**Visit note: powered carrying aid**

The customer runs a field recovery service that fetches instrument cases from open country. Crews carry a case in each hand over ground where no cart goes, and backs and arms give out first. They want a worn, electrically powered exoskeleton for lifting and carrying cases. They need 50 a year.

**Work**
- 50 kg in all, 25 kg a hand, with the weight taken off the arms.
- Lift each case through at least 450 mm, at 400 mm/s or more when loaded. An empty hand must be free to move at 900 mm/s.
- Help the wearer straighten up with 40 N m at each hip, continuously.
- Allow walking with the hips swinging at 180 degrees/s, 115 degrees forward and 20 back, and 25 degrees sideways for stepping out.
- Carry 2 kg of covers and straps on the back, on something that folds away.

**Wearer**
- About 1.75 m tall. Over clothing: waist 950 to 1,150 mm round, chest 880 to 1,080, thigh 520 to 680, hip breadth 360 to 420.
- At most 14 kg with its battery, and 700 mm wide over the hips at any setting.

**Conditions**
- Minus 40 to plus 70 °C; rain, snow and dust.
- Four hours of mixed use on a battery, which is changed in gloves without tools.
- If power fails, cases must not drop and the wearer must be able to walk home. An emergency stop must work even if software hangs.
- Their depot has hand tools and a pillar drill, so worn parts must be changeable with those.

**Our side**
We have CNC machining, grinding, sheet metal, welding, composites, polymer printing and a sewing room. Regular suppliers cover castings, forgings, mouldings, extrusions, heat treatment, finishing, electronics and drives.

The designer's answer:

**What the load asks**

Places are measured from the hip axis. With the load at the wrists, about 300 mm ahead of it, 50 kg makes 50 × 9.81 × 0.30 = 147 N m about the hips. The brief asks for 80 N m of that continuously, 40 a side. The wearer supplies the rest.

**1. Where the weight goes**

Leg frames down to the soles would also relieve the legs, but they need knees and ankles. Two knee drives like the hip drives would add about 3.5 kg to an estimated 12.3 kg, which breaks the 14 kg limit. So nothing reaches the ground. The load goes from the hands up to shoulder height, down a back frame to a waist belt, and into the wearer's legs.

**2. Lifting at the hands**

A powered rigid arm from shoulder to hand would need 245 N × 0.38 m = 93 N m at each shoulder. A fixed strap cannot lift through 450 mm. I choose a winched rope to each glove, over a boom.

- In the carrying position the rope slopes at 43 degrees, so 25 kg pulls 245 / sin 43° = 360 N.
- The winch gives 0.74 N m × 15 × 0.85 = 9.4 N m. On a 40 mm drum that is 470 N, and the sheath passes about 0.82 of it: 385 N at the hand.
- At 8,600 rpm and 15 to 1 the rope runs at 1,200 mm/s, or 1,000 on a battery run down to 30 V. Loaded, the driver allows 500 mm/s.
- The brake holds 0.8 × 15 = 12 N m at the drum.
- The rope is 2.5 mm polyethylene. At full reach 6 − 450/126 = 2.4 turns stay on the drum.

**3. Booms that outlast the brake**

Each boom is a 16 × 2 mm tube. At the clamp's edge 360 N × 246 mm / 275 mm³ = 322 MPa. With friction in gear and sheath helping it, the brake slips at 12 / 0.85 / 0.020 / 0.82 = 860 N, which is 770 MPa. That rules out an aluminium tube of this size. 42CrMo4, bent soft, then quenched and tempered to 1,000 MPa yield, stands it up to 1,120 N. The 0.8 N m is the brake's nominal torque, so its supplier must cap it well below 1.04.

**4. Forty newton metres at the hip**

A gearless motor that fits here gives 0.75 N m, about a fiftieth of the need. With a 100 to 1 strain wave set on the joint's axis it gives 0.75 × 100 × 0.7 = 52 N m, so the reducer's 40 N m rating is the limit.

- Speed is 3,900 rpm / 100 = 234 degrees/s, or 195 at 30 V.
- A crossed roller bearing, 40 × 65 × 10, carries the output.
- Eight M3 screws hold the flexspline. By estimate they slip at 50 N m, under the 80 N m peak, so a diamond-coated friction shim goes under it.
- There is no brake, because the wearer must be able to walk without power.
- The wave generator and the motor bearing sit on the shaft in h5 seats, each between a shoulder and a clip; bonded, they couldn't be changed at the depot. The bearing's seat grips by 8 µm at most, and by estimate 14 MPa × 157 mm² × 0.15 = 330 N clears that, a force that the balls bear. Two of the flange's screws, in tapped holes beside their own, press the motor housing off. It goes on with its bearing warmed from 20 to 100 °C by a hot-air gun: the bore then grows by 10 × 80 × 0.012 = 9.6 µm and slides. Forced on cold, a tight bearing would push the shaft 0.6 mm in, until the preload washer lay flat, and the circlip would miss its groove.
- The joint magnet's holder is screwed to its rod with an M2 thread, as a bonded one would bar the shaft's way out. Whenever it has been off, the joint's zero is set anew at a stop.
- Two urethane rolls stop the crank at 25 degrees back and 130 forward.

**5. Letting the leg swing sideways**

A free hinge 66 mm below the hip axis moves 10 degrees in and 30 out. It must still pass the drive's torque. The rated thigh force is 40 / 0.252 = 159 N. At the hinge that makes 29.5 N m about the outward axis and, with the push up to 114 mm inward of it, 18 N m about the vertical: 34.6 together, or 34.6 / 0.0155 = 2.2 kN on each bush. On 8 × 8.5 mm that is 33 MPa, and 66 at peak, under the 140 or so that a dry composite bush bears in slow swings. A milled upper link, a 6 mm plate lower link and a rolled 3 mm shell take the force to the front of the thigh, all in 7075.

**6. One frame, several hip widths**

Each side arm is 8 mm 7075 plate. Its tang, milled to 42 × 7.6 after bending and ageing, slides 40 mm in bronze shoes in the back rail. A sprung pin locks it every 10 mm. The shoes have 0.05 mm of play a side and take the twist from the hip's reaction. The beam's channel has 0.35 and only steadies the tip. Between the hip guards there is 356 to 436 mm.

**7. Back frame and rack**

Two 10 mm milled 7075 rails, a 12 mm beam, a 2 mm plate and two cross bars make the frame. It leans 14 degrees between two upright parts. One stature is asked for, so its length is fixed. The rack's rungs join two laser-cut sides. Friction washers hold it up, and a pin in a curved slot stops it when level.

**8. Power, stop and cables**

- The 36 V, 7 Ah battery holds 252 Wh, which is 4.2 hours at a mean of 60 W. It slides into a flared cradle onto a blade connector, behind a lid with one thumb screw. It needs cells rated from minus 40 to above 70 °C, and enough of them for 240 Wh in frost, plus their heater's share and a reserve, as the 60 W is a guess; their number and weight, and a larger box and cradle, have to be worked out.
- Two loaded winches draw about 18 A of the battery's continuous 20, and 18 × 36 / 30 = 21.6 at 30 V. The excess and the hips' share rely on its 30 A for 10 s, but the drive rail passes only 24, so how the drives share it has to be worked out.
- With the ropes at 43 degrees, lowering both cases returns at most 2 × 180 × 0.82 × 0.85 = 251 W. Two 15 ohm resistors take 44² / 7.5 = 258 W. That is 3 % over on assumed friction, and flatter ropes return more, so resistors of fewer ohms or slower lowering are needed.
- One stop contact cuts the line that alone feeds the brakes and enables the motor bridges. The other opens the drive supply. No processor lies between.
- The hip cables have a bow for the width travel, and the thigh sensor cables a loop for the hip's swing.

**Making fifty sets a year**

- Milled or turned aluminium: rails, beam, cranks, housings, drums, box. No casting tools at this volume.
- Laser-cut plate and sheet: lower links, thigh shells, rack sides, back plate. Arms are also bent, aged and milled.
- Sintered PA12: hip covers, pack cover, cradle, guards. None of them then needs a mould.
- Cut and sewn nylon for the harness, with foam pads. Cuffs and chest band close with hook and loop tape.
- Bought: motors, reducers, winch units, bearings, battery, connectors, gloves, sheaths.

**Assembly and service**

1. Join beam, rails, shoes, cross bars and back plate.
2. Build each hip drive as a module, slide its arm in, and fit the travel screw and lock.
3. Fit winches, booms, ropes and sheaths, then the pack cover.
4. Fit the box, boards, cradle, battery and lid.
5. Hang the rack; add harness, thigh links and gloves.

A worn sheath comes off by two union nuts, once the rope's end is untied from its clip and drawn back; on the right the pack cover comes off first. For a new rope, the pack cover comes off and the winch unscrews from behind.

**Check against the brief**

| Target | Verdict |
|---|---|
| 25 kg a hand | To be tested: the rated 385 N is 7 % over the 360 at 43 degrees, on an assumed sheath friction; below 40 degrees the winch uses its peak torque, and its heat then has to be worked out |
| Weight off the arms | Missed in part: the rope also pulls each hand back with 360 × cos 43° = 263 N, which the arms or the case against the body must resist, and the fingers still hold the handle |
| 450 mm lift | Met: 500 of rope, and a case drawn straight up rises at least as far |
| 400 mm/s loaded, 900 empty | Met: 500 and 1,000 |
| 40 N m a hip | To be tested: motor and reducer give it, but the heat in the closed cover at 70 °C is open |
| 180 degrees/s | To be tested: 195 at light torque is only 8 % over, less the drag of a cold gear, and under full torque it falls; a faster winding may be needed |
| Hip 115 forward, 20 back, 25 out | Met at the frame's joints: 130, 25, 30; the sideways step is to be tested on a wearer, whose hip joints lie further in than the hinges |
| Body sizes | Met: waist 920 to 1,180, chest 850 to 1,100, thigh 510 to 690, hip breadth up to 436; the frame's fit at 1.75 m to be tested |
| 14 kg | Open: 12.3 by estimate as modelled, over my first budget of 11, with 1.7 left for what must change; to be weighed with that in |
| 700 mm wide | Met: 2 × (180 + 96 + 40) = 632 |
| 2 kg on the back, folding | Met: the level rack rests on its stop pins, where 2 kg at its end put 2 × 9.81 × 0.153 / 0.015 / 2 = 100 N on each, 5 MPa in shear |
| Four hours | To be tested: 4.2 at an assumed mean of 60 W, and less in frost: a miss there, as four hours take 240 of the 252 Wh |
| Battery change in gloves | To be tested |
| Minus 40 to plus 70 °C | Missed by the battery and the hip grease as modelled: common lithium-ion cells end at about 60. The hip gears' grease ends at 70, which their own heat passes, so one for more is needed; the rest is to be tested |
| Rain, snow, dust | To be tested |
| Power loss | Cases held: met, with 12 N m of brake against 360 × 0.020 = 7.2. Walking home: to be tested, against about 8 N m of drag a hip, and more in frost |
| Stop without software | Met: one contact alone disables all motor bridges and closes the winch brakes |
| Depot repairs | Met for sheaths and ropes. Pressing in new hinge bushes with the pillar drill has to be tried. To be tested for the hip drives: no bond holds their bearings or wave generators, but the h5 seats may creep in frost, when the aluminium shaft shrinks up to 7 µm more than the steel on it, and fitting the motor bearing warm has to be tried with the depot's means |
| 50 a year | Not shown: no piece needs its own mould, but the shop's hours for a set a week have to be worked out |

Longer booms would cut the backward pull, but bend more at their clamps. They must reach out over the hands, with tube, clamp and brake worked out anew, and a hook hung from each rope must take the handle off the fingers. If a brake slips at 860 N, the rails would reach about 530 MPa in their slotted parts and 710 at the front edge by the lowest plate screw, without help from pad and plate. Both are over yield, so thicker rails must stay well under it unaided, with the new booms and brakes. That help needs a load test.

Open points, not yet in the model that follows:
- Holding up release: rails, cells and their box and cradle, booms, their clamps and brakes, hooks, hip grease and dump resistors.

design.py (build123d, millimetres) builds the pieces and their assembly, and ends with product, the parts list, where each made piece names the folder of its shop programs. Its other words: bodies: what moves as one, the first standing still; joins: how the copies of a body hold; joints: a tree, each at 0 in the pose drawn; holds_by: the pair that keeps a setting, or hand, or load; stops: copies that meet at the end of a range; couples: gears, screws, belts and cables; cables: drawn only; order: each copy with the way it comes from, and how far; show: about six seconds of the product at work; stands: false if it is held, hung or bolted down; yearly: how many are made in a year; spec: the ratings, loads, sizes and flows of such a product; drives: what moves each axis; tools: tool points with their payload; unit: two parts of one bought reducer or screw; tolerances: datums, sizes and fits that matter, by piece. Part 1 of 5:

FILE: design.py
"""Powered box-carrying exoskeleton: two hip drives, two winched tethers over shoulder booms, a folding rack and a lumbar battery box.

Places on the wearer are (x, y, h): x rearward and h upward from the hip axis, y to the wearer's right. Copy 1 of a pair is the left one."""
import math
from bisect import bisect
from functools import cache
from itertools import accumulate

from build123d import *


SIDES = (-1, 1)
UP = (Align.CENTER, Align.CENTER, Align.MIN)
DOWN = (Align.CENTER, Align.CENTER, Align.MAX)
PITCH = {2: 0.4, 3: 0.5, 4: 0.7, 5: 0.8, 6: 1, 8: 1}
CLEAR = {2: 2.4, 3: 3.4, 4: 4.5, 5: 5.5}
SUNK_HEAD = {3: 6.72, 4: 8.96}
LEAD_IN = 0.5
DOWEL_HOLE = {d: d - 0.02 for d in (3, 4, 5)}  # reamed under size, for a press fit


def sin(a):
    return math.sin(math.radians(a))


def cos(a):
    return math.cos(math.radians(a))


def tan(a):
    return math.tan(math.radians(a))


def polar(r, a):
    return r * cos(a), r * sin(a)


def rotated(u, v, a):
    return u * cos(a) - v * sin(a), u * sin(a) + v * cos(a)


def seat(bearing):
    """The radius of a small ball bearing's N7 seat."""
    return bearing[1] / 2 - 0.005


def ring_of(pcd, count, first=0):
    return [polar(pcd / 2, first + 360 * k / count) for k in range(count)]


def beside(route, off):
    """A band's route is its centre line: corners (x, y, radius) between two ends. This gives the one that runs so far to its left."""
    ways = [(Vector(b[:2]) - Vector(a[:2])).normalized() for a, b in zip(route, route[1:])]
    out = []
    for p, a, b in zip(route, ways[:1] + ways, ways + ways[-1:]):
        shift = (a + b) * off / (1 + a.dot(b))
        out.append((p[0] - shift.Y, p[1] + shift.X, *[r - off * math.copysign(1, a.cross(b).Z) for r in p[2:]]))
    return out


# ---- Hip drive: z runs outward along the axis from the crank's inner face, x toward the cover's tail
HIP_Y = 180  # 360 between the drives at the narrowest setting
TAIL = 33  # the cover and the side arm rise rearward at this angle
FLEXION = (-25, 130)
DRIVE_ANGLE = 90 - sum(FLEXION) / 2  # the drive itself is turned to this angle, so that its two stops suit either side
CAP_Z, PILOT_Z, HOUSING_Z, BEARING_Z, HUB_TOP, FLANGE_Z, SPLIT_Z = 7.5, 9, 11, 12, 25, 45, 50
OUTPUT_BORE, OUTPUT_OD, OUTPUT_B, OUTPUT_PITCH = 40, 65, 10, 52  # crossed roller bearing 40 x 65 x 10
SEAL_BORE, SEAL_OD, SEAL_B = 45, 52, 4
# Strain wave set, size 20, 100 to 1
HIP_RATIO = 100
SPLINE_OD, SPLINE_W, SPLINE_PCD, SPLINE_SCREWS, TEETH_D = 70, 7.5, 62, 12, 50.8
CUP_DEPTH, CUP_BOSS, CUP_BOSS_T, CUP_BORE, CUP_PCD, CUP_SCREWS = 21.3, 32, 4.27, 16, 24, 8
WAVE_HUB, WAVE_L, WAVE_BORE = 20.9, 12.2, 9
SPLINE_Z = HUB_TOP + CUP_DEPTH
# The gear is packed with 16 g of synthetic strain wave grease, for -40 to 70 C. A wall under the spline's screws, with a lip seal on the rotor shaft, keeps it at the teeth and out of the motor
WALL_Z, WALL_RIM, WALL_GAP, WALL_T, WALL_BOSS, WALL_HOLE = SPLINE_Z + SPLINE_W, 1, 1.5, 1.5, 25.4, 3.2
ROTOR_SEAL, ROTOR_SEAL_Z = (12, 19, 3), 59.2
CLAMP_T, SHIM_T = 2, 0.15  # eight M3 screws alone slip at 50 N m; on a diamond friction shim they hold 170
CLAMP_GAP = 0.2  # the cap stands so far off the housing, and the hub off the crank, so that their screws clamp the output bearing's rings
HUB_END, HUB_FACE, HUB_SEAT = PILOT_Z + 0.5, BEARING_Z + CLAMP_GAP, HUB_TOP - SHIM_T
# Frameless motor 70 x 10 with Hall sensors
STATOR_OD, STATOR_ID, STACK, WINDING, HALL_T, ROTOR_BORE, ROTOR_L, AIR_GAP = 70, 51, 10, 5, 2.5, 40, 14, 0.6
STATOR_Z, END_WALL_Z, MOTOR_TOP, LEAD_Z, LEAD_WINDOW = 64, 82.5, 85.5, 78.5, (22, 8, 3.5)  # the motor's plugs pass this window
INNER_BEARING, INNER_BEARING_Z, PRELOAD_T = (6, 13, 5), 23, 0.8  # 686, sealed; its outer ring slides in the hub, on a wave washer
# A 6800 takes the wave generator's thrust, 80 N at peak, both ways: its outer ring lies between a shoulder and a retainer, its inner ring between a shoulder and a circlip
OUTER_BEARING, OUTER_BEARING_Z = (10, 19, 5), 77
RETAINER_D, RETAINER_BORE, RETAINER_T, RETAINER_GAP, RETAINER_HOLES = 31, 17, 1.5, 0.1, ring_of(25, 3)
CIRCLIP_Z, CIRCLIP_ROOM = OUTER_BEARING_Z + OUTER_BEARING[2], 17.4
CIRCLIP_GROOVE = (9.6, CIRCLIP_Z - 0.1, CIRCLIP_Z + 1)  # DIN 471 10 x 1
# This bearing and the wave generator sit on the shaft's h5 seats without a bond, so that a depot can change them
KEY_W, KEY_L, KEY_DEPTH, KEY_Z = 3, 10, 1.8, 52.4  # DIN 6885 A 3 x 3 x 10
SHAFT_TOP, PILOT_D = 84, 22
# The joint's magnet, a solid disc and the only one near its sensor, rides on a rod from the output; a 683 bearing in the rotor shaft centres the rod's tip
ROD_D, ROD_HOLE, ROD_Z, ROD_L, ROD_BEARING, ROD_BEARING_Z = 3, 3.03, 11.2, 73.5, (3, 7, 3), 77.5
MAGNET_D, MAGNET_T, MAGNET_Z, MAGNET_SEAT, HOLDER_GRIP = 6, 2.5, 85, (6.05, 1.5), 3.5
HOLDER_THREAD, HOLDER_MOUTH, HOLDER_FLATS = 2, 0.8, 8  # the holder is screwed down on the rod's shoulder; its mouth clears the thread's run-out
BARREL_D, FLANGE_D, FLANGE_T, MOTOR_D, CAP_D = 78, 93, 4, 74, 81
FLANGE_HOLES = [polar(85 / 2, s * a) for a in (27.5, 67.5, 112.5, 157.5) for s in SIDES]  # one pair is out of step, so that the housings fit one way only
JACK_HOLES = [(0, s * 85 / 2) for s in SIDES]  # tapped M3: two of the flange's screws in these press the motor housing off
CAP_PCD = 71.5
CAP_HOLES = ring_of(CAP_PCD, 8)
CAP_DOWEL, CAP_DOWEL_L, CAP_DOWEL_SEAT, CAP_DOWEL_HOLE = polar(CAP_PCD / 2, 22.5), 8, 5, 3.1  # the cap carries the stops, and this lets it seat in one position only
# At each end of its range the crank's flank meets a urethane roll; when that is squeezed flush, 2 degrees on, the block round it takes the load
CRANK_T, CRANK_R, CRANK_W = 7, 25, 30
STOP_ANGLE, BLOCK_Z, BLOCK_FROM, BLOCK_RING = 180 - (FLEXION[1] - FLEXION[0]) / 2, 2, 52, (SEAL_OD / 2 + LEAD_IN, CAP_D / 2 - LEAD_IN)
BUFFER_D, BUFFER_AT, BUFFER_PROUD = 6, 30, 1
BUFFERS = [rotated(BUFFER_AT, -s * (CRANK_W + BUFFER_D) / 2, s * STOP_ANGLE) for s in SIDES]
GUARD_D, GUARD_T, GUARD_SCREWS = 96, 2, [(0, 0), (36, 0)]  # between the stops and the wearer
OUTPUT_HOLES = ring_of(31, 8, 22.5)
OUTPUT_DOWELS = OUTPUT_HOLES[1::4]
OUTPUT_SCREWS = [p for p in OUTPUT_HOLES if p not in OUTPUT_DOWELS]
OUTPUT_DOWEL_HOLE, OUTPUT_DOWEL_ZONE = 4.03, 0.012
ENCODER_D, ENCODER_T, ENCODER_GAP = 42, 1.2, 4
ENCODER_HOLES = ring_of(34, 3, 60)
ENCODER_PLUG, HALL_PLUG = (15, 0), (0, -15.5)

GEAR_HOUSING_OUT = [(BARREL_D / 2, HOUSING_Z, LEAD_IN), (BARREL_D / 2, FLANGE_Z), (FLANGE_D / 2, FLANGE_Z, 0.3), (FLANGE_D / 2, SPLIT_Z, 0.3)]
GEAR_HOUSING_IN = [(OUTPUT_OD / 2, HOUSING_Z, LEAD_IN), (OUTPUT_OD / 2, BEARING_Z + OUTPUT_B), (27.5, BEARING_Z + OUTPUT_B), (27.5, SPLINE_Z),
                   (SPLINE_OD / 2 + 0.01, SPLINE_Z), (SPLINE_OD / 2 + 0.01, SPLIT_Z, LEAD_IN)]
GEAR_HOUSING_WAIST = (60, 24.5, 36.5)  # diameter, from, to
MOTOR_HOUSING_OUT = [(FLANGE_D / 2, SPLIT_Z, 0.3), (FLANGE_D / 2, SPLIT_Z + FLANGE_T, 0.3), (MOTOR_D / 2, SPLIT_Z + FLANGE_T), (MOTOR_D / 2, MOTOR_TOP, 2)]
BOSS_Z = OUTER_BEARING_Z + RETAINER_GAP
MOTOR_HOUSING_IN = [(STATOR_OD / 2 + 0.025, SPLIT_Z, LEAD_IN), (STATOR_OD / 2 + 0.025, STATOR_Z + STACK), (34, STATOR_Z + STACK), (34, BOSS_Z),
                    (seat(OUTER_BEARING), BOSS_Z, 0.3), (seat(OUTER_BEARING), CIRCLIP_Z), (CIRCLIP_ROOM / 2, CIRCLIP_Z), (CIRCLIP_ROOM / 2, MOTOR_TOP)]
WINDING_ROOM = (RETAINER_D / 2, 34)  # radii of the recess for the end winding
WALL_TOP = ROTOR_SEAL_Z + ROTOR_SEAL[2] + 1
GREASE_WALL_OUT = [(SPLINE_OD / 2 - 0.2, WALL_Z), (SPLINE_OD / 2 - 0.2, WALL_Z + WALL_RIM, 0.3), (27.8, WALL_Z + WALL_RIM), (27.8, WALL_Z + WALL_GAP + WALL_T, 0.3),
                   (WALL_BOSS / 2, WALL_Z + WALL_GAP + WALL_T), (WALL_BOSS / 2, WALL_TOP, LEAD_IN)]
GREASE_WALL_IN = [(26.3, WALL_Z), (26.3, WALL_Z + WALL_GAP), (11.2, WALL_Z + WALL_GAP), (11.2, ROTOR_SEAL_Z), (ROTOR_SEAL[1] / 2, ROTOR_SEAL_Z, 0.3), (ROTOR_SEAL[1] / 2, WALL_TOP - 1),
                  (ROTOR_SEAL[0] / 2 + 1, WALL_TOP - 1), (ROTOR_SEAL[0] / 2 + 1, WALL_TOP)]
BEARING_CAP_OUT = [(CAP_D / 2, CAP_Z, LEAD_IN), (CAP_D / 2, HOUSING_Z - CLAMP_GAP), (OUTPUT_OD / 2 - 0.025, HOUSING_Z - CLAMP_GAP), (OUTPUT_OD / 2 - 0.025, BEARING_Z, 0.3)]
BEARING_CAP_IN = [(SEAL_OD / 2, CAP_Z, LEAD_IN), (SEAL_OD / 2, BEARING_Z)]
HUB_OUT = [(PILOT_D / 2 - 0.015, HUB_END, LEAD_IN), (PILOT_D / 2 - 0.015, HUB_FACE), (OUTPUT_BORE / 2, HUB_FACE, LEAD_IN), (OUTPUT_BORE / 2, BEARING_Z + OUTPUT_B),
           (23.5, BEARING_Z + OUTPUT_B), (23.5, HUB_TOP - 1), (CUP_BOSS / 2, HUB_TOP - 1), (CUP_BOSS / 2, HUB_SEAT), (CUP_BORE / 2 - 0.01, HUB_SEAT),
           (CUP_BORE / 2 - 0.01, INNER_BEARING_Z + 5, 0.3)]
HUB_IN = [(1, HUB_END), (1, ROD_Z), (ROD_HOLE / 2, ROD_Z), (ROD_HOLE / 2, INNER_BEARING_Z - PRELOAD_T), (INNER_BEARING[1] / 2 + 0.005, INNER_BEARING_Z - PRELOAD_T),
          (INNER_BEARING[1] / 2 + 0.005, INNER_BEARING_Z + 5, 0.3)]
CLAMP_RING_OUT, CLAMP_RING_IN = [(CUP_BOSS / 2, 0, LEAD_IN), (CUP_BOSS / 2, CLAMP_T)], [(CUP_BORE / 2, 0), (CUP_BORE / 2, CLAMP_T)]
ROTOR_Z = STATOR_Z + STACK / 2 - ROTOR_L / 2
ROTOR_POCKET = (12.5, 35, STATOR_Z + 4)  # diameters and floor of the recess in which the retainer stands
SHAFT_OUT = [(3, INNER_BEARING_Z, 0.3), (3, INNER_BEARING_Z + 5), (3.7, INNER_BEARING_Z + 5), (3.7, INNER_BEARING_Z + 6), (WAVE_BORE / 2, INNER_BEARING_Z + 6, 0.3),
             (WAVE_BORE / 2, SPLINE_Z + WAVE_L), (ROTOR_SEAL[0] / 2, SPLINE_Z + WAVE_L, LEAD_IN), (ROTOR_SEAL[0] / 2, STATOR_Z), (ROTOR_BORE / 2 - 0.02, STATOR_Z, LEAD_IN),
             (ROTOR_BORE / 2 - 0.02, ROTOR_Z + ROTOR_L), (21.5, ROTOR_Z + ROTOR_L), (21.5, OUTER_BEARING_Z), (OUTER_BEARING[0] / 2, OUTER_BEARING_Z),
             (OUTER_BEARING[0] / 2, SHAFT_TOP, 0.3)]
SHAFT_IN = [(2, INNER_BEARING_Z), (2, ROD_BEARING_Z - 0.5), (2.85, ROD_BEARING_Z - 0.5), (2.85, ROD_BEARING_Z), (seat(ROD_BEARING), ROD_BEARING_Z), (seat(ROD_BEARING), SHAFT_TOP, 0.3)]
HOLDER_OUT = [(2.5, ROD_Z + ROD_L - HOLDER_GRIP, 0.3), (2.5, SHAFT_TOP + 0.5), (4.5, SHAFT_TOP + 0.5, 0.3), (4.5, MAGNET_Z + MAGNET_SEAT[1], 0.3)]
SHAFT_GROOVE = (7, SPLINE_Z - 0.95, SPLINE_Z)  # for an E-clip DIN 6799 7

# ---- Teardrop cover: rows are (along the tail, half width, height over the seam, fullness)
SEAM_Z, COVER_WALL, COVER_R = 45.5, 1.6, 52
OUTER_ROWS = [(0, COVER_R, 50.5, 3.1), (20, 50.5, 50, 3.1), (40, 46, 46.5, 3), (60, 40, 39, 2.8), (85, 35.5, 34.5, 2.6), (110, 32.5, 32, 2.6), (138, 29.5, 29.5, 2.5)]
INNER_ROWS = [(*row[:2], depth, n) for row, (depth, n) in zip(OUTER_ROWS, [(34.5, 4), (34.5, 4), (33, 3.6), (29, 3.2), (25, 3), (23, 2.8), (22, 2.6)])]
TAIL_DOME, INNER_END, COVER_PLAY = 30, 129, 0.3
LIP_T, LIP_H = 1.2, 2  # inside the seam
SEAM_TAB, SEAM_TABS = (22, 8, 3), [(10, 52, 4.5), (60, 40.4, 14)]  # the tabs lap over the seam's lower edge: along the tail, across it, and their slant
COVER_SCREWS = [(u, s * v) for u, v in ((60, 31), (104, 26.6)) for s in SIDES]
COVER_POSTS = [(70, 0), (102, 0)]
SUPPLY_HOLE_Z, SENSOR_HOLE_Z, SENSOR_ANGLE = 57.5, 29, 90 + TAIL
SUPPLY_HOLE, SENSOR_HOLE = 16, 10  # each lets its cable's plug through, and is closed by a split grommet
SUPPLY_U, SUPPLY_NECK = OUTER_ROWS[-1][0] + TAIL_DOME - 11, (8, 14, 19)  # where the grommet begins; its neck's diameter, start and end
SUPPLY_FLANGE = (19, -3.6, -1.6)  # the same of its flange, which takes a pull on the cable to the inside of the cover

# ---- Boards
BOARD_T, SPACER_L = 1.6, 3
PLUG_H, HEADER_H, SMALL_PLUG_H, SMALL_HEADER_H = 17.5, 8, 7, 4  # a mated Micro-Fit plug and its header, and the same of a signal plug
DRIVER_SIZE, DRIVER_U = (78, 44), 87
DRIVER_HOLES = [(x, y) for x in (-35, 27) for y in (-17.5, 17.5)]
DRIVER_PLUGS = {"motor": (-34.5, 0), "supply": (33.5, 0), "encoder": (-22, 17.5), "aux": (-23, -17.5)}
THERMAL_PAD, THERMAL_PAD_X = (25, 25, 3.5), -17.5  # squeezed under each driver's bridge, it leads the heat into the side arm or the box's floor
MAIN_SIZE = (92, 72)
MAIN_HOLES = [(x, y) for x in (-41, 41) for y in (-31, 31)]
MAIN_PLUGS = {"battery": (-8, 27), "winch right": (-27, -28), "winch left": (-9, -28), "hip left": (9, -28), "hip right": (27, -28),
              "stop": (-28, 31), "power": (30, 31), "dump": (-40, 10), "charge": (-26, 14)}

# ---- Thigh: x runs down the thigh from the hip axis, z outward
ABDUCTION = (-10, 30)
KNUCKLE_X, KNUCKLE_Z, EAR_R, LINK_W, LINK_T, TONGUE_W, HINGE_D, BUSH_L = 66, 14, 8, 38, 18, 24, 8, 9.5
FORK_ROOT = 42  # from here the crank is as thick as its boss
FORK_GAP = TONGUE_W + 2.2  # the tongue, two bush flanges and play
LINK_SHOULDER, RAMP_TOP = 11.4, 3.3  # the ears' corners swing clear of the shoulders, and their end faces land flat on two ramps
OUT_STOP = EAR_R / cos(ABDUCTION[1])  # where the ramps' plane meets the link's middle
IN_STOP = (EAR_R + LINK_T / 2 * sin(-ABDUCTION[0])) / cos(ABDUCTION[0])
LINK_L, LINK_STEP, WINDOW = 87, 48, (27, 20, 67.5)  # from the knuckle; the window's length, width and middle
LINK_SCREWS, LINK_STEP_Z, LINK_RELIEF, BUSH_OD = (26, 40), 1, 4.5, 10
J_W, J_T, J_TOP, J_KNEE, J_R, J_SWEEP = 28, 6, -84, -212, 32, 80
J_Y = HIP_Y + KNUCKLE_Z - LINK_T / 2
SHELL_SCREWS = [(0, -196), *[(J_R * (cos(a) - 1), J_KNEE - J_R * sin(a)) for a in (20, J_SWEEP)]]
CUFF_SCREW_H, CUFF_H, CUFF_W, CUFF_T, PIPING_OFF = -140, -149, 57, 3, 1  # piping runs along both edges, its middle so far beyond them
STRAP_H, STRAP_W, WEB_T = SHELL_SCREWS[2][1], 50, 2
SHELL_TOP, SHELL_W, SHELL_T, THIGH_PAD_W, THIGH_PAD_T = -207, 90, 3, 76, 6  # the rated 159 N on the thigh is 130 MPa at the shell's lowest screw, the peak 260
SHELL_TAB, SHELL_TAB_R = (J_W - 4, 21), 6  # for the top screw, behind the link
HIP_Z = SHELL_W - SHELL_TOP  # the product's lowest edge is on z = 0
NUT_BARREL, NUT_FLANGE = 6, 14
# The two lower screws clamp the shell through steel spacers that lie in the cuff's holes; the cloth is only nipped under the nuts' wide flanges
CUFF_SPACER, CUFF_FLANGE, CUFF_LUG_R = (6.4, 12, 1.6), 20, 13
# The right leg's bands, seen from above
CUFF_FRONT, LAP_Y, CUFF_END_R = -128, 11.8, 15
# A band's outer end has hooks, and closes anywhere on a long field of loops that begins at its inner end. With all the hooks lapped, the upper cuff fits 510 to 735 round and the lower one 460 to 690.
# Their 60 cm2 hold 480 N, against 210 in the lower cuff at peak torque
TAPE_T, TAPE_W, HOOK_L, LOOP_L, CUFF_HOOK_AT, STRAP_HOOK_AT = 0.9, 50, 120, 350, 80, 92
CUFF_LAP, STRAP_LAP = (t + 2 * TAPE_T for t in (CUFF_T, WEB_T))
CUFF_ROUTE = [*beside([(CUFF_FRONT, 98), (CUFF_FRONT, LAP_Y, 70), (0, LAP_Y)], CUFF_LAP)[:-1], (97, LAP_Y + CUFF_LAP, 72), (97, J_Y - CUFF_T / 2, 75), (CUFF_FRONT, J_Y - CUFF_T / 2, 70),
              (CUFF_FRONT, LAP_Y, 70), (45, LAP_Y)]


def thigh_corner(depth):
    """The front outer corner of a layer whose middle lies so deep under the thigh shell's outside."""
    return -105 + depth, J_Y - depth, 71.5 - depth


SHELL_ROUTE = [(42, J_Y - SHELL_T / 2), thigh_corner(SHELL_T / 2), (thigh_corner(SHELL_T / 2)[0], 80)]
STRAP_CORNER, PAD_CORNER = thigh_corner(SHELL_T + WEB_T / 2), thigh_corner(SHELL_T + WEB_T + THIGH_PAD_T / 2)
STRAP_BACK, STRAP_BACK_R, STRAP_WRAP, STRAP_TAIL, STRAP_POINT = 92, 72, 45, 90, 23  # the outer end follows the rear corner so many degrees, and stands off as a pointed tail
_wrap = (STRAP_BACK_R + STRAP_LAP) * tan(STRAP_WRAP / 2)
_wrap_x, _inner_corner = STRAP_BACK - STRAP_BACK_R + _wrap, (STRAP_CORNER[0], LAP_Y, 64)
STRAP_ROUTE = [*beside([(STRAP_CORNER[0], 80), _inner_corner, (0, LAP_Y)], STRAP_LAP)[:-1], (STRAP_BACK, LAP_Y + STRAP_LAP, STRAP_BACK_R), (STRAP_BACK, STRAP_CORNER[1], 68), STRAP_CORNER, _inner_corner,
               (_wrap_x, LAP_Y, STRAP_BACK_R + STRAP_LAP), (_wrap_x + (_wrap + STRAP_TAIL) * cos(STRAP_WRAP), LAP_Y + (_wrap + STRAP_TAIL) * sin(STRAP_WRAP))]
THIGH_PAD_ROUTE = [(22, PAD_CORNER[1]), PAD_CORNER, (PAD_CORNER[0], 82)]

# ---- Waist beam, side arms and back frame
BEAM_X, BEAM_T, BEAM_H, BEAM_W, RAIL_Y, RAIL_T = 146, 12, 110, 72, 112, 10
TANG_W, ARM_W, ARM_T, ARM_BEND_R, TANG_END_Y, TANG_CHAMFER = 42, 45, 8, 32, 8, 3
SLIDE_PLAY = 0.35  # round the tang in the beam's greased channel, which only steadies its tip; with a friction of 0.15 the arm runs when it is pulled at the hip
TANG_T, TANG_SPARE, TANG_MILLED_Y, TANG_RUN_OUT = 7.6, 0.5, 126, 8  # the tang is milled to size after bending and ageing: its thickness, the stock on each edge, how far out, and the radius there
ARM_Z = FLANGE_Z - ARM_T
WIDTH_TRAVEL, NOTCH_PITCH, LOCK_D, LOCK_TRAVEL = 40, 10, 4, 5
LOCK_HOLE, LOCK_MOUTH = 4.5, 6.5  # the pin drops in although the arm sags in its play
TRAVEL_SCREW_Y, TRAVEL_NOTCH = 58, (WIDTH_TRAVEL + 4.6, 6.5)  # an M4 screw's tip runs in this notch, with 0.3 to spare at each end
CHANNEL_W, CHANNEL_T = TANG_W + 2 * SLIDE_PLAY, TANG_T + 2 * SLIDE_PLAY
TANG_BACK = BEAM_X + SLIDE_PLAY + TANG_T
ARM_BEND_X = TANG_BACK - ARM_T - ARM_BEND_R
# Two greased bronze shoes in each rail's window take the tang's twist
SHOE_L, SHOE_WALL, SHOE_BASE, SHOE_LEG, SHOE_PLAY, SHOE_BOND, SHOE_CHAMFER = 9.8, 1.5, 2.5, 10, 0.05, 0.02, 2.5
SHOE_SLOT = TANG_T + 2 * SHOE_PLAY
SHOE_W = SHOE_SLOT + 2 * SHOE_WALL
RAIL_WINDOW = (SHOE_W + 2 * SHOE_BOND, TANG_W + 2 * (SHOE_PLAY + SHOE_BASE + SHOE_BOND), 2.6)
RAIL_DOWELS, RAIL_DOWEL_HOLE, BEAM_EAR = (BEAM_H - 34.5, BEAM_H + 34.5), 3.02, (10, 78)  # they line the window up with the channel; the length and width of the beam's ends
LIPS = (BEAM_H - 28.5, BEAM_H + 28.5)
BOX_SCREW_Y, PLATE_SCREW_Y, HARNESS_SCREW_Y = 94, 68, 30
LEAN, LEAN_H, PACK_X = 14, 157, 200
UPRIGHT_H = LEAN_H + (PACK_X - BEAM_X) / tan(LEAN)
PLATE_T, PLATE_R, PLATE_TOP, PLATE_WING = 2, 7, 526, (18, 460)  # the wings lie on the rails: from so far up the slope, to that height
RAIL_D, RAIL_FOOT, RAIL_HEAD = 20, (138, 166, 52, 160), (236, 402, 460)
RAIL_NECK_H, RAIL_NECK_R = 388, 30  # the boom bends the rail most under its head, so the rear flank runs on into the pack and sweeps out to it
RAIL_MID_Y = RAIL_Y + RAIL_T / 2
SLOPE_SCREWS, RAIL_SLOTS, HEAD_SCREW_H = (68, 124, 190), ((76, 116), (146, 182)), 428  # up the slope from the lower bend
# Two bars between the rails back the plate: the pad's 1,210 N at full load is 130 MPa in them and 160 at the plate's slots
CROSS_BARS, CROSS_BAR_W, CROSS_BAR_D = (138, 206), 8, 14
PLATE_WINDOW, PLATE_SLOTS, PLATE_SLOT_W = (180, 66, 62), (108, 128, 148, 168), 11
SHOULDER_Y, STRAP_SCREW_H = 80, 420  # each shoulder strap is screwed on beside a rail's head
PAD_SCREWS_SLOPE, STRAP_SCREWS = [(s * 70, 190) for s in SIDES], [(s * SHOULDER_Y, STRAP_SCREW_H) for s in SIDES]
CLINCH_HOLE = 5.4

# ---- Rack: x runs along its floor from the pivot, y square to it
PIVOT, RACK_LEAN = (168, 188), 39
RACK_FOLD = 90 - RACK_LEAN
RACK_L, RACK_DEPTH, RACK_R, RACK_HEEL, RACK_BAR, RACK_T = 153, 50, 45, 22, 9, 6
FRICTION_T = 1.6  # with the rail and the rack's side, two of these leave 0.8 of the pivot's shoulder to the wave washer
RACK_Y = RAIL_Y + RAIL_T + FRICTION_T
RUNG_D, WIRE_D, WIRE_END = 8, 5, 4
RUNGS = [(28, 0), (78, 0), (RACK_L - RACK_R + RACK_R * sin(22), RACK_R * (1 - cos(22))), (RACK_L, RACK_DEPTH)]
WIRES = [(53, 0), (103, 0), (RACK_L - RACK_R + RACK_R * sin(62), RACK_R * (1 - cos(62)))]
RUNG_THREAD, WIRE_HOLE, RACK_PIVOT_HOLE = 11.5, 4.1, 6.1
RACK_PIN_D, RACK_PIN_R, RACK_PIN_ANGLE, RACK_SLOT_W = 5, 15, 100, 6
RACK_PIN = (PIVOT[0] + RACK_PIN_R * cos(RACK_PIN_ANGLE), PIVOT[1] + RACK_PIN_R * sin(RACK_PIN_ANGLE))

# ---- Booms and tethers
# A boom yields at 1,120 N in its rope; the winch's brake slips at 860 N at most, and the rated 360 N is 320 MPa
BOOM_D, BOOM_WALL, BOOM_X, BOOM_Y, BOOM_H, BOOM_ROOT, BOOM_BEND_R = 16, 2, 218, 124, 400, 81, 48
BOOM_GAUGE_D, BOOM_GAUGE_SPAN = 21, (62, 112)  # the collar that weighs the rope's pull, from the boom's bend
BOOM_SLOPE, BOOM_REACH, SPLAY, TETHER_SLOPE = 48, 226, 12, 43
BOOM_CAP = (36, 52, 10.5)
BOOM_SCREWS = [(x, y) for x in (-12.5, 12.5) for y in (-20, 20)]
BOOM_PIN_H, BOOM_PIN_HOLE, BOOM_GAP, BOOM_COUNTERBORE = HEAD_SCREW_H, 3.1, 0.5, 8
FORK_R, FORK_W, FORK_SLOT, FORK_FLOOR, FORK_BASE, FORK_SPIGOT, FORK_PIN_Z, TRUNNION_D = 10.5, 26, 14.4, 14, 19, 22, -30, 14
FORK_SLOT_R, FORK_SPIGOT_D, FORK_PIN_D = 5.5, BOOM_D - 2 * BOOM_WALL - 0.2, 3
TRUNNION_R, TRUNNION_HOLLOW = TRUNNION_D / 2 - 0.025, (8, 4)
GUIDE_BACK, GUIDE_NOSE, ROPE_D, ROPE_WAY = -12, 42, 2.5, 3.2
# The sheath is a wear part: 6 mm conduit with a PTFE liner of 3.2 bore, bought with a crimped ferrule and a union nut M8 x 1 at each end.
SHEATH_D, SHEATH_HOLE, SHEATH_HOLE_L, FERRULE_D, FERRULE_L, FERRULE_FLOOR = 6, 5.1, 5, 7.5, 11, 4
EYELET_D, EYELET_L, EYELET_R = 8, 8, 6  # ceramic, flared both ways, at each place where the rope can bend
GUIDE_OUT = [(4, GUIDE_BACK, 0.7), (4, TRUNNION_R), (7, TRUNNION_R, 0.3), (7, 26, LEAD_IN), (6, 26), (6, GUIDE_NOSE, 1)]
GUIDE_IN = [(SHEATH_HOLE / 2, GUIDE_BACK), (SHEATH_HOLE / 2, GUIDE_BACK + SHEATH_HOLE_L), (ROPE_WAY / 2, GUIDE_BACK + SHEATH_HOLE_L), (ROPE_WAY / 2, GUIDE_NOSE - EYELET_L),
            (EYELET_D / 2, GUIDE_NOSE - EYELET_L), (EYELET_D / 2, GUIDE_NOSE, 0.3)]
GUIDE_RELIEF = (6.6, TRUNNION_R - 2, TRUNNION_R)
SLEEVE_FROM, SLEEVE_TO, SLEEVE_D, SLEEVE_SAG, GATHERS = 26, 282, 28, 7, 13
CLIP_AT, CLIP_L, WRIST_AT, WRIST_WEB = 338, 58, 520, 20
# Elastic, sewn on stretched, gathers the wrist strap by up to 45 when there is no load: it gives or takes up while the winch gets up to a hand's speed. Under load the webbing is taut, as drawn
ELASTIC_L, ELASTIC_T = 90, 1
TETHER_TRAVEL = (-50, 450)
GRIP_SWITCH, GRIP_SWITCH_AT = (26, 14, 6), (70, 0, 43.5)  # under the thumb, on top of the fist

# ---- Winches: z runs from the mount's open face toward the motor, x rearward
WINCH_X, WINCH_Y, WINCH_H, WINCH_RATIO = 232, 100, {-1: 483, 1: 417}, 15
MOUNT_R, MOUNT_L, POCKET_D, POCKET_L, GEAR_PILOT, GEAR_PCD = 28.5, 38, 43, 33, 26, 35  # the pocket's wall is 0.25 over the rope, so that a slack turn can't leave its groove
DRUM_D, DRUM_FROM, DRUM_TO, DRUM_PLAY, DRUM_SHAFT, DRUM_KEY, DRUM_KEY_TO = 40, 2, 32, 0.3, 12, 4, 7.8  # the first is at the rope's middle
# Four turns work and two and a half stay on; the groove has room for two more, by when the clip has come up against the guide
ROPE_PITCH, ROPE_TURNS, ROPE_START = 3, 6, 6
ROPE_Z, ROPE_LEAD = 20, 90  # the throat stands over the working turns, so far from the drum that the fleet angle is about 4 degrees at most
ROPE_X = WINCH_X - DRUM_D / 2
GROOVE_TIP, GROOVE_DEPTH, GROOVE_ANGLE = 1.95, 1.4, 30
DRUM_ROOT = (DRUM_D - ROPE_D) / 2
DRUM_CREST = DRUM_ROOT + GROOVE_DEPTH
DRUM_BEARING = (12, 21, 5)  # 6801
FOOT_POCKET, FOOT_POCKET_R, FOOT_POCKET_T = (34, 24, 19), 5.5, 7  # height, length and middle
GEAR_HOLES, SHEATH_STOP_D, SHEATH_STOP_SEAT, ROPE_SLOT, ROPE_ANCHOR, DRUM_HOLE = ring_of(GEAR_PCD, 4, 45), 16, 8, (18, 6, 4), 2.8, 8  # the slot's length, width and floor
SIGHT_SLOT, SIGHT_Z = (24, 6), 15  # in the mount's rear wall, over the rope's anchor and its turns
LUG_R, LUG_T = 38, 3.5  # the winch unscrews from behind, for a change of rope
MOUNT_FEET = [(s * (MOUNT_R + 5), z) for s in SIDES for z in (6, 33)]
WINCH_CAP_HOLES = ring_of(50.6, 4, 45)
GEAR_END, MOTOR_END, BRAKE_END, WINCH_END, WINCH_LEAD_Z, WINCH_MOTOR_D = 90, 133, 150, 160, 120, 54
DRUM_OUT = [(7.4, DRUM_FROM + DRUM_PLAY), (7.4, DRUM_FROM + 1), (DRUM_CREST, DRUM_FROM + 1, LEAD_IN), (DRUM_CREST, DRUM_TO - 1, LEAD_IN), (7.4, DRUM_TO - 1), (7.4, DRUM_TO)]
DRUM_IN = [(DRUM_SHAFT / 2, DRUM_FROM + DRUM_PLAY, 0.3), (DRUM_SHAFT / 2, DRUM_TO, 0.3)]
THROAT_END = ROPE_LEAD - MOUNT_R + EYELET_L / 2
SHEATH_NECK, FUNNEL, DRILL_POINT = THROAT_END + 2, [(14, 8), (11, 28)], 118  # the funnel's steps, as diameter and end, leave the rope room to fan out over the drum
SHEATH_MOUTH = SHEATH_NECK + 7.5
SHEATH_SEAT, SHEATH_RELIEF = SHEATH_MOUTH - SHEATH_HOLE_L, (6.6, SHEATH_NECK, SHEATH_NECK + 2)
SHEATH_STOP_OUT = [(SHEATH_STOP_D / 2 - 0.02, -SHEATH_STOP_SEAT, 0.3), (SHEATH_STOP_D / 2 - 0.02, 22), (5.5, 42), (5.5, SHEATH_NECK, 1), (4, SHEATH_NECK), (4, SHEATH_MOUTH, 0.7)]
SHEATH_STOP_IN = [(FUNNEL[0][0] / 2, -SHEATH_STOP_SEAT), *[q for (d, z), (less, _) in zip(FUNNEL, FUNNEL[1:] + [(EYELET_D, 0)]) for q in ((d / 2, z), (less / 2, z + (d - less) / 2 / tan(DRILL_POINT / 2)))],
                  (EYELET_D / 2, THROAT_END), (ROPE_WAY / 2, THROAT_END), (ROPE_WAY / 2, SHEATH_SEAT), (SHEATH_HOLE / 2, SHEATH_SEAT), (SHEATH_HOLE / 2, SHEATH_MOUTH)]
WINCH_CAP_OUT = [(13.5, -6, 1), (13.5, -3), (MOUNT_R, -3, LEAD_IN), (MOUNT_R, 0), (POCKET_D / 2 - 0.02, 0), (POCKET_D / 2 - 0.02, DRUM_FROM, LEAD_IN)]
WINCH_CAP_IN = [(5, -6), (5, -4), (9.4, -4), (9.4, -3), (seat(DRUM_BEARING), -3), (seat(DRUM_BEARING), DRUM_FROM, 0.3)]
PACK_H, PACK_WALL = 450, 1.6
PACK_ROWS = [(0, 82, 76, 2.25), (35, 82, 76, 2.25), (70, 82, 74, 2.3), (100, 80.5, 69, 2.4), (120, 77, 61, 2.4), (134, 72, 52, 2.4), (142, 63, 42, 2.4), (147, 50, 29, 2.3)]
PACK_PIPING = 3  # the row that has a seam round it
PACK_RAISED, PACK_ZIP, PACK_PATCH = 1.2, (34, 5), (118, 22, 12, 44)  # the zip's height over the middle and its width; a shoulder patch's place, width, front and back
ZIP_SLIDER, ZIP_SLIDER_AT, ZIP_SLIDER_TOP = (12, 7), 90, 72
PACK_VENTS, PACK_VENT = (13, 10), (5, 20, 34)  # count and pitch, in the underside only; width, length and middle
PACK_EAVE = 6  # the roof is closed, and reaches so far forward over the back plate's edge; the warm air leaves under it
ROOF_NOTCH, ROOF_SEAL_T, ROOF_SEAL_SQUEEZE, ROOF_SEAL_GRIP = (SHEATH_STOP_D + 6, 23), 6, 1.8, 0.2  # a foam seal fills the notch round each sheath
STOP_CABLE_D, STOP_CABLE_X = 4, PACK_X + 3
RECEIVER_AT = (-85, 392)
PACK_SCREWS = [(y, h) for y in (-45, 45) for h in (383, 519)]

# ---- Lumbar box: x across the wearer, y up, z rearward from the beam
BOX_H, BOX_SIZE, BOX_FLOOR, BOX_WALL, BOX_END, BOX_CORNER, LID_T = 98.5, (220, 93, 69), 2, 2, 3, 8, 1.5
SOCKET_Z, SOCKET_HOLE, HIP_SOCKET_Y, WINCH_SOCKET_X, WINCH_SOCKET_HOLE, BUTTON_X, BUTTON_D = 18, 14.5, -25, (22, 62), 16.5, 90, 12
STOP_SOCKET_X, CHARGE_SOCKET_X, SMALL_SOCKET_HOLE, BOX_VENT_X = -4, 4, 8.2, -48
WINCH_PLUG_L, STOP_PLUG_L = 42, 30
MAIN_AT, BOX_DRIVER_AT, STANDOFF_HOLE = (50, -6), [(-25, -3), (-72, -3)], 4.2
DUMP_SIZE, DUMP_X, DUMP_Z = (16, 21, 5), (-58, -38), 10  # two TO-247 resistors inside the top wall
GASKET_T, GASKET_GAP, GASKET_W = 2, 1.3, 4  # foam, squeezed by 35 %
LID_Z = BOX_SIZE[2] + GASKET_GAP
# Twenty cells of 18.6 x 65.2 in two nested layers are 195.3 x 34.7; their protection board lies along one side
BATTERY_SIZE, BATTERY_Y, BATTERY_PAD, BATTERY_PAD_X, BATTERY_GAP = (196, 74, 36), -3.5, (60, 16, 3), 55, 2.2
BATTERY_Z = LID_Z - BATTERY_GAP - BATTERY_SIZE[2]  # this leaves 8 over the mated plugs, for their wires to turn in
CRADLE_T, CRADLE_H, CRADLE_PLAY, CRADLE_FLARE, RIBBON_W, RIBBON_T = 1.5, 24, 0.3, 2.6, 20, 1
# The pack has no lead: as the cradle guides it home, a socket in its underside goes onto a blade connector, which is off centre so that the pack seats one way only
DOCK_AT, DOCK_BODY, DOCK_NOSE, DOCK_PLAY, DOCK_BRIDGE = (81, 28), (32, 8, 3.8), (14, 5.6, 7), 0.3, (36, 13, 3.7)
DOCK_SCREWS, DOCK_SINK = [(s * 12, 0) for s in SIDES], 1.2  # their heads lie so far under the pack
CRADLE_LEGS, CRADLE_BORE = [(s * 101.5, y) for s in SIDES for y in (-6, 16)], 6.2
LUG, LID_RIB, LID_PLAY, LID_TILT, LATCH_Z, LID_PINS = (5, 50, 10), (184, 1.5), 0.3, 3, 64.5, (-18, 18)
LID_PIN_HOLE, LID_PIN_MOUTH, LUG_LEAD, NAIL_SLOT, BUTTON_HOLE, VENT_HOLE = 3.4, 6.4, 2, (26, 3.5, 2), 12.2, 5

# ---- Harness: the pads are closed-cell foam that is sold faced with jersey
PANEL_T, PANEL_W, PANEL_SPAN = 2, 216, (55, 520)
BACK_PAD_T, BACK_PAD_W, BACK_PAD_SPAN, AIR_WAY = 20, 208, (272, 460), (92, 64, 170)
BELT_H, BELT_W, BELT_T, BELT_PAD_W, BELT_PAD_T, BELT_FRONT, BELT_Y, BELT_R, BELT_WEB = 105, 100, 2, 84, 8, -126, 167, 89, 50
BELT_BACK = BEAM_X - PLATE_T - PANEL_T - BELT_T / 2
BELT_ROUTE = [(BELT_FRONT, -50), (BELT_FRONT, -BELT_Y, BELT_R), (BELT_BACK, -BELT_Y, 104), (BELT_BACK, BELT_Y, 104), (BELT_FRONT, BELT_Y, BELT_R), (BELT_FRONT, 50)]
BELT_PAD_ROUTE = beside([(BELT_FRONT, -60), *BELT_ROUTE[1:-1], (BELT_FRONT, 60)], (BELT_T + BELT_PAD_T) / 2)
WEB_OFF = (BELT_T + WEB_T) / 2
WEB_X = BELT_FRONT - WEB_OFF
BUCKLE_L, BAR_W, BAR_T = 76, 5, 4  # a strap's bar, on the buckle and on the tether clip
EYE_R = (BAR_T + WEB_T) / 2


def eye(x, end, lap):
    """The route of webbing that comes down at x, goes round a bar whose upper edge is at end, and lies back on itself."""
    turn, back = end - BAR_W - EYE_R, x - WEB_T - 0.04
    return [(x, turn, EYE_R), (x - 2 * EYE_R, turn, EYE_R), (x - 2 * EYE_R, end + 2, 6), (back, end + 11, 6), (back, end + lap)]


# The belt is 980 round inside its pad. Its long tails pass under the front straps' ends; they take it in to 920, or let it out to 1,180 with 40 left to grip
BELT_TAIL_X, BELT_TAIL_Y, BELT_TAIL, BELT_TAIL_TURN = WEB_X - 2 * EYE_R, 115, 68, 45
BELT_WEB_ROUTE = [(25, BELT_Y + WEB_OFF), (WEB_X, BELT_Y + WEB_OFF, BELT_R + WEB_OFF), *eye(WEB_X, BUCKLE_L / 2, 0)[:2], (BELT_TAIL_X, BELT_TAIL_Y, 95),
                  (BELT_TAIL_X + BELT_TAIL * sin(BELT_TAIL_TURN), BELT_TAIL_Y + BELT_TAIL * cos(BELT_TAIL_TURN))]
CHEST_AT, CHEST_W, CHEST_T = 12, 100, 2
CHEST_FRONT, CHEST_Y, CHEST_R = -248, 157, 100
# With all its hooks lapped the chest band fits 850 to 1,100 round; their 160 cm2 hold 1,280 N, against 500 at the hips' rated torque and 1,000 at peak
CHEST_TAPE_W, CHEST_TAPE_Z, CHEST_HOOK_L, CHEST_LOOP_L, CHEST_HOOK_AT = 100, -25, 160, 410, 146
CHEST_LAP = CHEST_T + 2 * TAPE_T
_chest_end = [(CHEST_FRONT - CHEST_LAP, CHEST_Y, 95), (CHEST_FRONT - CHEST_LAP, -85)]
CHEST_ROUTE = [*beside([(-120, CHEST_Y), *_chest_end], CHEST_LAP)[:-1], (CHEST_FRONT, -CHEST_Y, 90), (-CHEST_T / 2, -CHEST_Y, CHEST_R), (-CHEST_T / 2, CHEST_Y, CHEST_R), *_chest_end]
KEEPER, KEEPER_ANGLE, KEEPER_Z = (14, 70, 2), 74, 13  # an upright strip of webbing on each side, so far round the band's rear corner
SHOULDER_W, SHOULDER_PAD_W, SHOULDER_PAD_T, SHOULDER_WEB = 55, 51, 6, 25
SHOULDER_BACK = PACK_X - PLATE_T - PANEL_T - WEB_T / 2
CHEST_SLOPE, COLLAR, SHOULDER_DROP = 73, (-74, 494), 145


def down_chest(run, off=0):
    """A point so far down the shoulder strap's last straight, and so far in front of its middle."""
    return COLLAR[0] - run * cos(CHEST_SLOPE) - off * sin(CHEST_SLOPE), COLLAR[1] - run * sin(CHEST_SLOPE) + off * cos(CHEST_SLOPE)


SHOULDER_ROUTE = [(SHOULDER_BACK, STRAP_SCREW_H - 22), (SHOULDER_BACK, 517, 43), (80, 626, 78), (*COLLAR, 153), down_chest(SHOULDER_DROP)]
# A loop of webbing on each strap's rear slope, by which the suit is lifted and hung up; x runs up the slope
HANGER_W, HANGER_Y, HANGER_ROUTE = 20, 66, [(20, -WEB_T), (36, -WEB_T, 4), (56, -38, 6), (72, -WEB_T, 4), (87, -WEB_T)]
SHOULDER_PAD_ROUTE = beside([(SHOULDER_BACK, BACK_PAD_SPAN[1] + 5), *SHOULDER_ROUTE[1:-1], down_chest(SHOULDER_DROP - 3)], (WEB_T + SHOULDER_PAD_T) / 2)
FRONT_WEB_X = WEB_X - WEB_T
_web_top = down_chest(SHOULDER_DROP - 45, WEB_T)
ADJUSTER_H, ADJUSTER_L = 258, 36
STOP_RUN, STOP_CASE, STOP_PLATE_T = 72, 38, 2  # the stop button is screwed through the right strap to a plate
STOP_SCREWS, STOP_SOCKET = ring_of(34, 4, 45), Plane((0, STOP_CASE / 2, 10), z_dir=(0, 1, 0)).location
SHOULDER_WEB_ROUTE = [_web_top, (FRONT_WEB_X, _web_top[1] - (_web_top[0] - FRONT_WEB_X) * tan(CHEST_SLOPE), 60), *eye(FRONT_WEB_X, ADJUSTER_H + ADJUSTER_L / 2, 28)]
# The front webbing rises from the belt, goes round the adjuster's middle bar, and its tail hangs down
_over_bar = ADJUSTER_H + BAR_W / 2 + EYE_R
FRONT_WEB_ROUTE = [(FRONT_WEB_X, BELT_H - BELT_WEB / 2), (FRONT_WEB_X, _over_bar, EYE_R), (FRONT_WEB_X - 2 * EYE_R, _over_bar, EYE_R), (FRONT_WEB_X - 2 * EYE_R, 15)]
SPACER_D = 6  # the harness's screws clamp on spacers that lie in the cloth

# ======== Sketches and places that several pieces use
def chamfered(points):
    """A closed outline of (r, z) points, with a chamfer wherever a point has a third number."""
    out = []
    for before, p, after in zip(points[-1:] + points, points, points[1:] + points[:1]):
        if len(p) == 2:
            out.append(p)
        else:
            out += [tuple(p[i] + (q[i] - p[i]) * p[2] / math.dist(p[:2], q[:2]) for i in (0, 1)) for q in (before, after)]
    return out


def half_section(outside, inside=None):
    """What a turned piece is revolved from; both lists run up the axis."""
    inside = inside or [(0, outside[0][1]), (0, outside[-1][1])]
    return Plane.XZ * Face(Wire.make_polygon(chamfered(outside + inside[::-1])))


def groove_section(groove, reach=20):
    d, z0, z1 = groove
    return half_section([(d / 2 + reach, z0), (d / 2 + reach, z1)], [(d / 2, z0), (d / 2, z1)])


def legs(route):
    """A route as its straights and bends: (start, heading, length, turn in degrees to the left, radius)."""
    points = [Vector(p[:2]) for p in route]
    ways = [(b - a).normalized() for a, b in zip(points, points[1:])]
    out, at = [], points[0]
    for corner, (_, _, radius), a, b in zip(points[1:], route[1:-1], ways, ways[1:]):
        turn = math.degrees(math.atan2(a.cross(b).Z, a.dot(b)))
        cut = radius * tan(abs(turn) / 2)
        out += [(at, a, (corner - a * cut - at).length, 0, 0), (corner - a * cut, a, radius * math.radians(abs(turn)), turn, radius)]
        at = corner + b * cut
    return [leg for leg in out + [(at, ways[-1], (points[-1] - at).length, 0, 0)] if leg[2] > 1e-6]


def on_leg(leg, part, off=0):
    """The point at that part of a leg's length, so far to its left."""
    at, way, length, turn, radius = leg
    left = Vector(-way.Y, way.X)
    if not turn:
        return at + way * length * part + left * off
    centre = at + left * math.copysign(radius, turn)
    return centre + (at + left * off - centre).rotate(Axis.Z, turn * part)


def stretch(route, start, length):
    """The part of a route that begins so far along it."""
    out = []
    for leg in legs(route):
        a, b = (min(max(v / leg[2], 0), 1) for v in (start, start + length))
        start, turn = start - leg[2], leg[3] * (b - a)
        if b > a:
            first, corner, last = on_leg(leg, a), on_leg(leg, (a + b) / 2, math.copysign(leg[4], turn) * (1 - 1 / cos(turn / 2))), on_leg(leg, b)
            out = (out[:-1] or [(first.X, first.Y)]) + [(corner.X, corner.Y, leg[4])] * bool(turn) + [(last.X, last.Y)]
    return out


def leg_edge(leg, off=0):
    return Edge.make_three_point_arc(*(on_leg(leg, f, off) for f in (0, 0.5, 1))) if leg[3] else Edge.make_line(on_leg(leg, 0, off), on_leg(leg, 1, off))


def band(route, t):
    """The edge-on section of a strip that follows a route."""
    run = legs(route)
    edges = [leg_edge(leg, off) for leg in run for off in (-t / 2, t / 2)]
    edges += [Edge.make_line(on_leg(leg, f, -t / 2), on_leg(leg, f, t / 2)) for leg, f in ((run[0], 0), (run[-1], 1))]
    return Face(Wire(edges))


def end_corners(part, route, t, ends=(0, -1)):
    """The short edges at a strip's corners."""
    return [e for e in part.edges() if abs(e.length - t) < 1e-3 and any(math.dist(tuple(e.center())[:2], route[k][:2]) < 1e-3 for k in ends)]


def spine(off, low, high, upper_r=None):
    """The route of a layer whose middle lies so far in front of the back plate's rear face."""
    rise = off * tan(LEAN / 2)
    lower = [(BEAM_X - off, low), (BEAM_X - off, LEAN_H + rise, PLATE_R + off)] if low < LEAN_H else [(BEAM_X - off + (low - LEAN_H - rise) * tan(LEAN), low)]
    return [*lower, (PACK_X - off, UPRIGHT_H + rise, upper_r or PLATE_R + PLATE_T - off), (PACK_X - off, high)]


def up_slope(run, behind=0):
    """(x, h) so far up the leaning part of the back plate's rear face, and so far behind it."""
    return BEAM_X + run * sin(LEAN) + behind * cos(LEAN), LEAN_H + run * cos(LEAN) - behind * sin(LEAN)


def along_tail(u, v):
    return rotated(u, v, TAIL)


def arch(x, half, high, n, base):
    """Half a superellipse across X at x, standing on z = base; n is 2 for an ellipse and more for a fuller one."""
    fine = [Vector(x, half * math.copysign(abs(cos(a)) ** (2 / n), cos(a)), base + (high - base) * (sin(a) ** (2 / n) if 0 < a < 180 else 0)) for a in (k / 2 for k in range(361))]
    run = [0, *accumulate((b - a).length for a, b in zip(fine, fine[1:]))]
    spots = [(bisect(run, s := run[-1] * k / 12) - 1, s) for k in range(1, 12)]
    points = [fine[0], *(fine[i] + (fine[i + 1] - fine[i]) * ((s - run[i]) / (run[i + 1] - run[i])) for i, s in spots), fine[-1]]
    ways = [Vector(0, 0, way * run[-1] / 12) for way in (1, -1)]
    return Face(Wire([Edge.make_spline(points, ways, parameters=list(range(13)), scale=False), Edge.make_line(fine[-1], fine[0])]))


def arches(rows, base=0, count=26):
    """Sections at even steps, on curves that pass through the rows and never overshoot them."""
    steps = [math.hypot(b[0] - a[0], max(abs(b[1] - a[1]), abs(b[2] - a[2]))) for a, b in zip(rows, rows[1:])]
    rates = [[(v - u) / h for u, v in zip(a, b)] for a, b, h in zip(rows, rows[1:], steps)]
    slopes = [rates[0], *([2 * p * q / (p + q) if p * q > 0 else 0 for p, q in zip(a, b)] for a, b in zip(rates, rates[1:])), rates[-1]]
    out = []
    for i in range(count):
        s, k = i * sum(steps) / (count - 1), 0
        while k < len(steps) - 1 and s > steps[k]:
            s, k = s - steps[k], k + 1
        t, h = s / steps[k], steps[k]
        out.append(arch(*[(1 + 2 * t) * (1 - t) ** 2 * a + t * (1 - t) ** 2 * h * p + t * t * (3 - 2 * t) * b + t * t * (t - 1) * h * q
                          for a, b, p, q in zip(rows[k], rows[k + 1], slopes[k], slopes[k + 1])], base))
    return out


def teardrop(rows, wall):
    """A hip cover's sections, or with a wall those of its room: a round end, the rows, and a domed tail."""
    rows = [(u, half - wall, high - wall, n) for u, half, high, n in rows]
    (_, r, high, n), (u, half, low, m) = rows[0], rows[-1]
    nose = [(-r * cos(a), r * sin(a), high * (1 - cos(a) ** n) ** (1 / n), 2 + (n - 2) * sin(a) ** 2) for a in range(6, 90, 12)]
    tail = [(u + (TAIL_DOME - wall) * sin(a), half * cos(a), low * cos(a), 2 + (m - 2) * cos(a)) for a in (22, 44, 64, 82)]
    return arches(nose + rows + tail, -0.5 * bool(wall), 32)


def seam_plan(wall):
    """The hip covers' outline at their seam, so far inside it."""
    feet = [max(section.vertices(), key=lambda v: v.Y) for section in teardrop(OUTER_ROWS, wall)]
    one, other = ([Vector(v.X, s * v.Y) for v in feet] for s in SIDES)
    return Face(Wire([Edge.make_spline(one), Edge.make_line(one[-1], other[-1]), Edge.make_spline(other), Edge.make_line(other[0], one[0])]))


def tapped(m, depth):
    """A blind tapped hole at the current locations, with its deeper pilot hole."""
    Hole(m / 2, depth)
    Hole((m - PITCH[m]) / 2, depth + 2 * PITCH[m])


def facing(at, way):
    """A place whose z axis points out of a face."""
    return Plane(at, z_dir=way).location


def on_plane(z, points, down=False):
    return [Location((x, y, z), (180 * down, 0, 0)) for x, y in points]


# ======== Hip drive
def make_gear_housing():
    with BuildPart() as p:
        revolve(half_section(GEAR_HOUSING_OUT, GEAR_HOUSING_IN), Axis.Z)
        revolve(groove_section(GEAR_HOUSING_WAIST), Axis.Z, mode=Mode.SUBTRACT)
        with Locations(on_plane(SPLINE_Z, ring_of(SPLINE_PCD, SPLINE_SCREWS))):
            tapped(3, 6.5)
        with Locations(on_plane(SPLIT_Z, FLANGE_HOLES)):
            Hole(CLEAR[3] / 2, SPLIT_Z - FLANGE_Z)
        with Locations(on_plane(HOUSING_Z, CAP_HOLES, down=True)):
            tapped(3, 7.5)
        with Locations(on_plane(HOUSING_Z, [CAP_DOWEL], down=True)):
            Hole(DOWEL_HOLE[3] / 2, CAP_DOWEL_SEAT)
    return p.part


def make_motor_housing():
    with BuildPart() as p:
        revolve(half_section(MOTOR_HOUSING_OUT, MOTOR_HOUSING_IN), Axis.Z)
        with BuildSketch(Plane.XY.offset(OUTER_BEARING_Z)):
            Circle(WINDING_ROOM[1])
            Circle(WINDING_ROOM[0], mode=Mode.SUBTRACT)
        extrude(amount=END_WALL_Z - OUTER_BEARING_Z, mode=Mode.SUBTRACT)
        with Locations(on_plane(BOSS_Z, RETAINER_HOLES, down=True)):
            tapped(2, 5.2)
        with Locations(on_plane(SPLIT_Z + FLANGE_T, FLANGE_HOLES)):
            Hole(CLEAR[3] / 2, FLANGE_T)
        with Locations(on_plane(SPLIT_Z + FLANGE_T, JACK_HOLES)):
            Hole(1.5, FLANGE_T)
        with Locations(on_plane(MOTOR_TOP, ENCODER_HOLES)):
            Hole(1, MOTOR_TOP - END_WALL_Z)
        with BuildSketch(Plane.YZ.offset(MOTOR_D / 2)):
            with Locations((0, LEAD_Z)):
                RectangleRounded(*LEAD_WINDOW)
        extrude(amount=-6, mode=Mode.SUBTRACT)
    return p.part


def make_bearing_retainer():
    with BuildPart() as p:
        with BuildSketch():
            Circle(RETAINER_D / 2)
            Circle(RETAINER_BORE / 2, mode=Mode.SUBTRACT)
        extrude(amount=RETAINER_T)
        with Locations(RETAINER_HOLES):
            Hole(CLEAR[2] / 2)
    return p.part


def make_grease_wall():
    with BuildPart() as p:
        revolve(half_section(GREASE_WALL_OUT, GREASE_WALL_IN), Axis.Z)
        with PolarLocations(SPLINE_PCD / 2, SPLINE_SCREWS):
            Hole(WALL_HOLE / 2)
    return p.part


def make_bearing_cap():
    with BuildPart() as p:
        revolve(half_section(BEARING_CAP_OUT, BEARING_CAP_IN), Axis.Z)
        with Locations(on_plane(CAP_Z, CAP_HOLES, down=True)):
            CounterSinkHole(CLEAR[3] / 2, SUNK_HEAD[3] / 2, counter_sink_angle=90)
        with Locations(CAP_DOWEL):
            Hole(CAP_DOWEL_HOLE / 2)
        with BuildSketch(Plane.XY.offset(BLOCK_Z)):
            flank = [rotated(u, -CRANK_W / 2 - BUFFER_PROUD, STOP_ANGLE) for u in (CAP_D, 10)]
            Polygon(polar(CAP_D, BLOCK_FROM), *flank, polar(20, BLOCK_FROM), align=None)
            mirror(about=Plane.XZ)
            Circle(BLOCK_RING[1], mode=Mode.INTERSECT)
            Circle(BLOCK_RING[0], mode=Mode.SUBTRACT)
            with Locations(BUFFERS):
                Circle(BUFFER_D / 2, mode=Mode.SUBTRACT)
        extrude(amount=CAP_Z - BLOCK_Z)
    return p.part
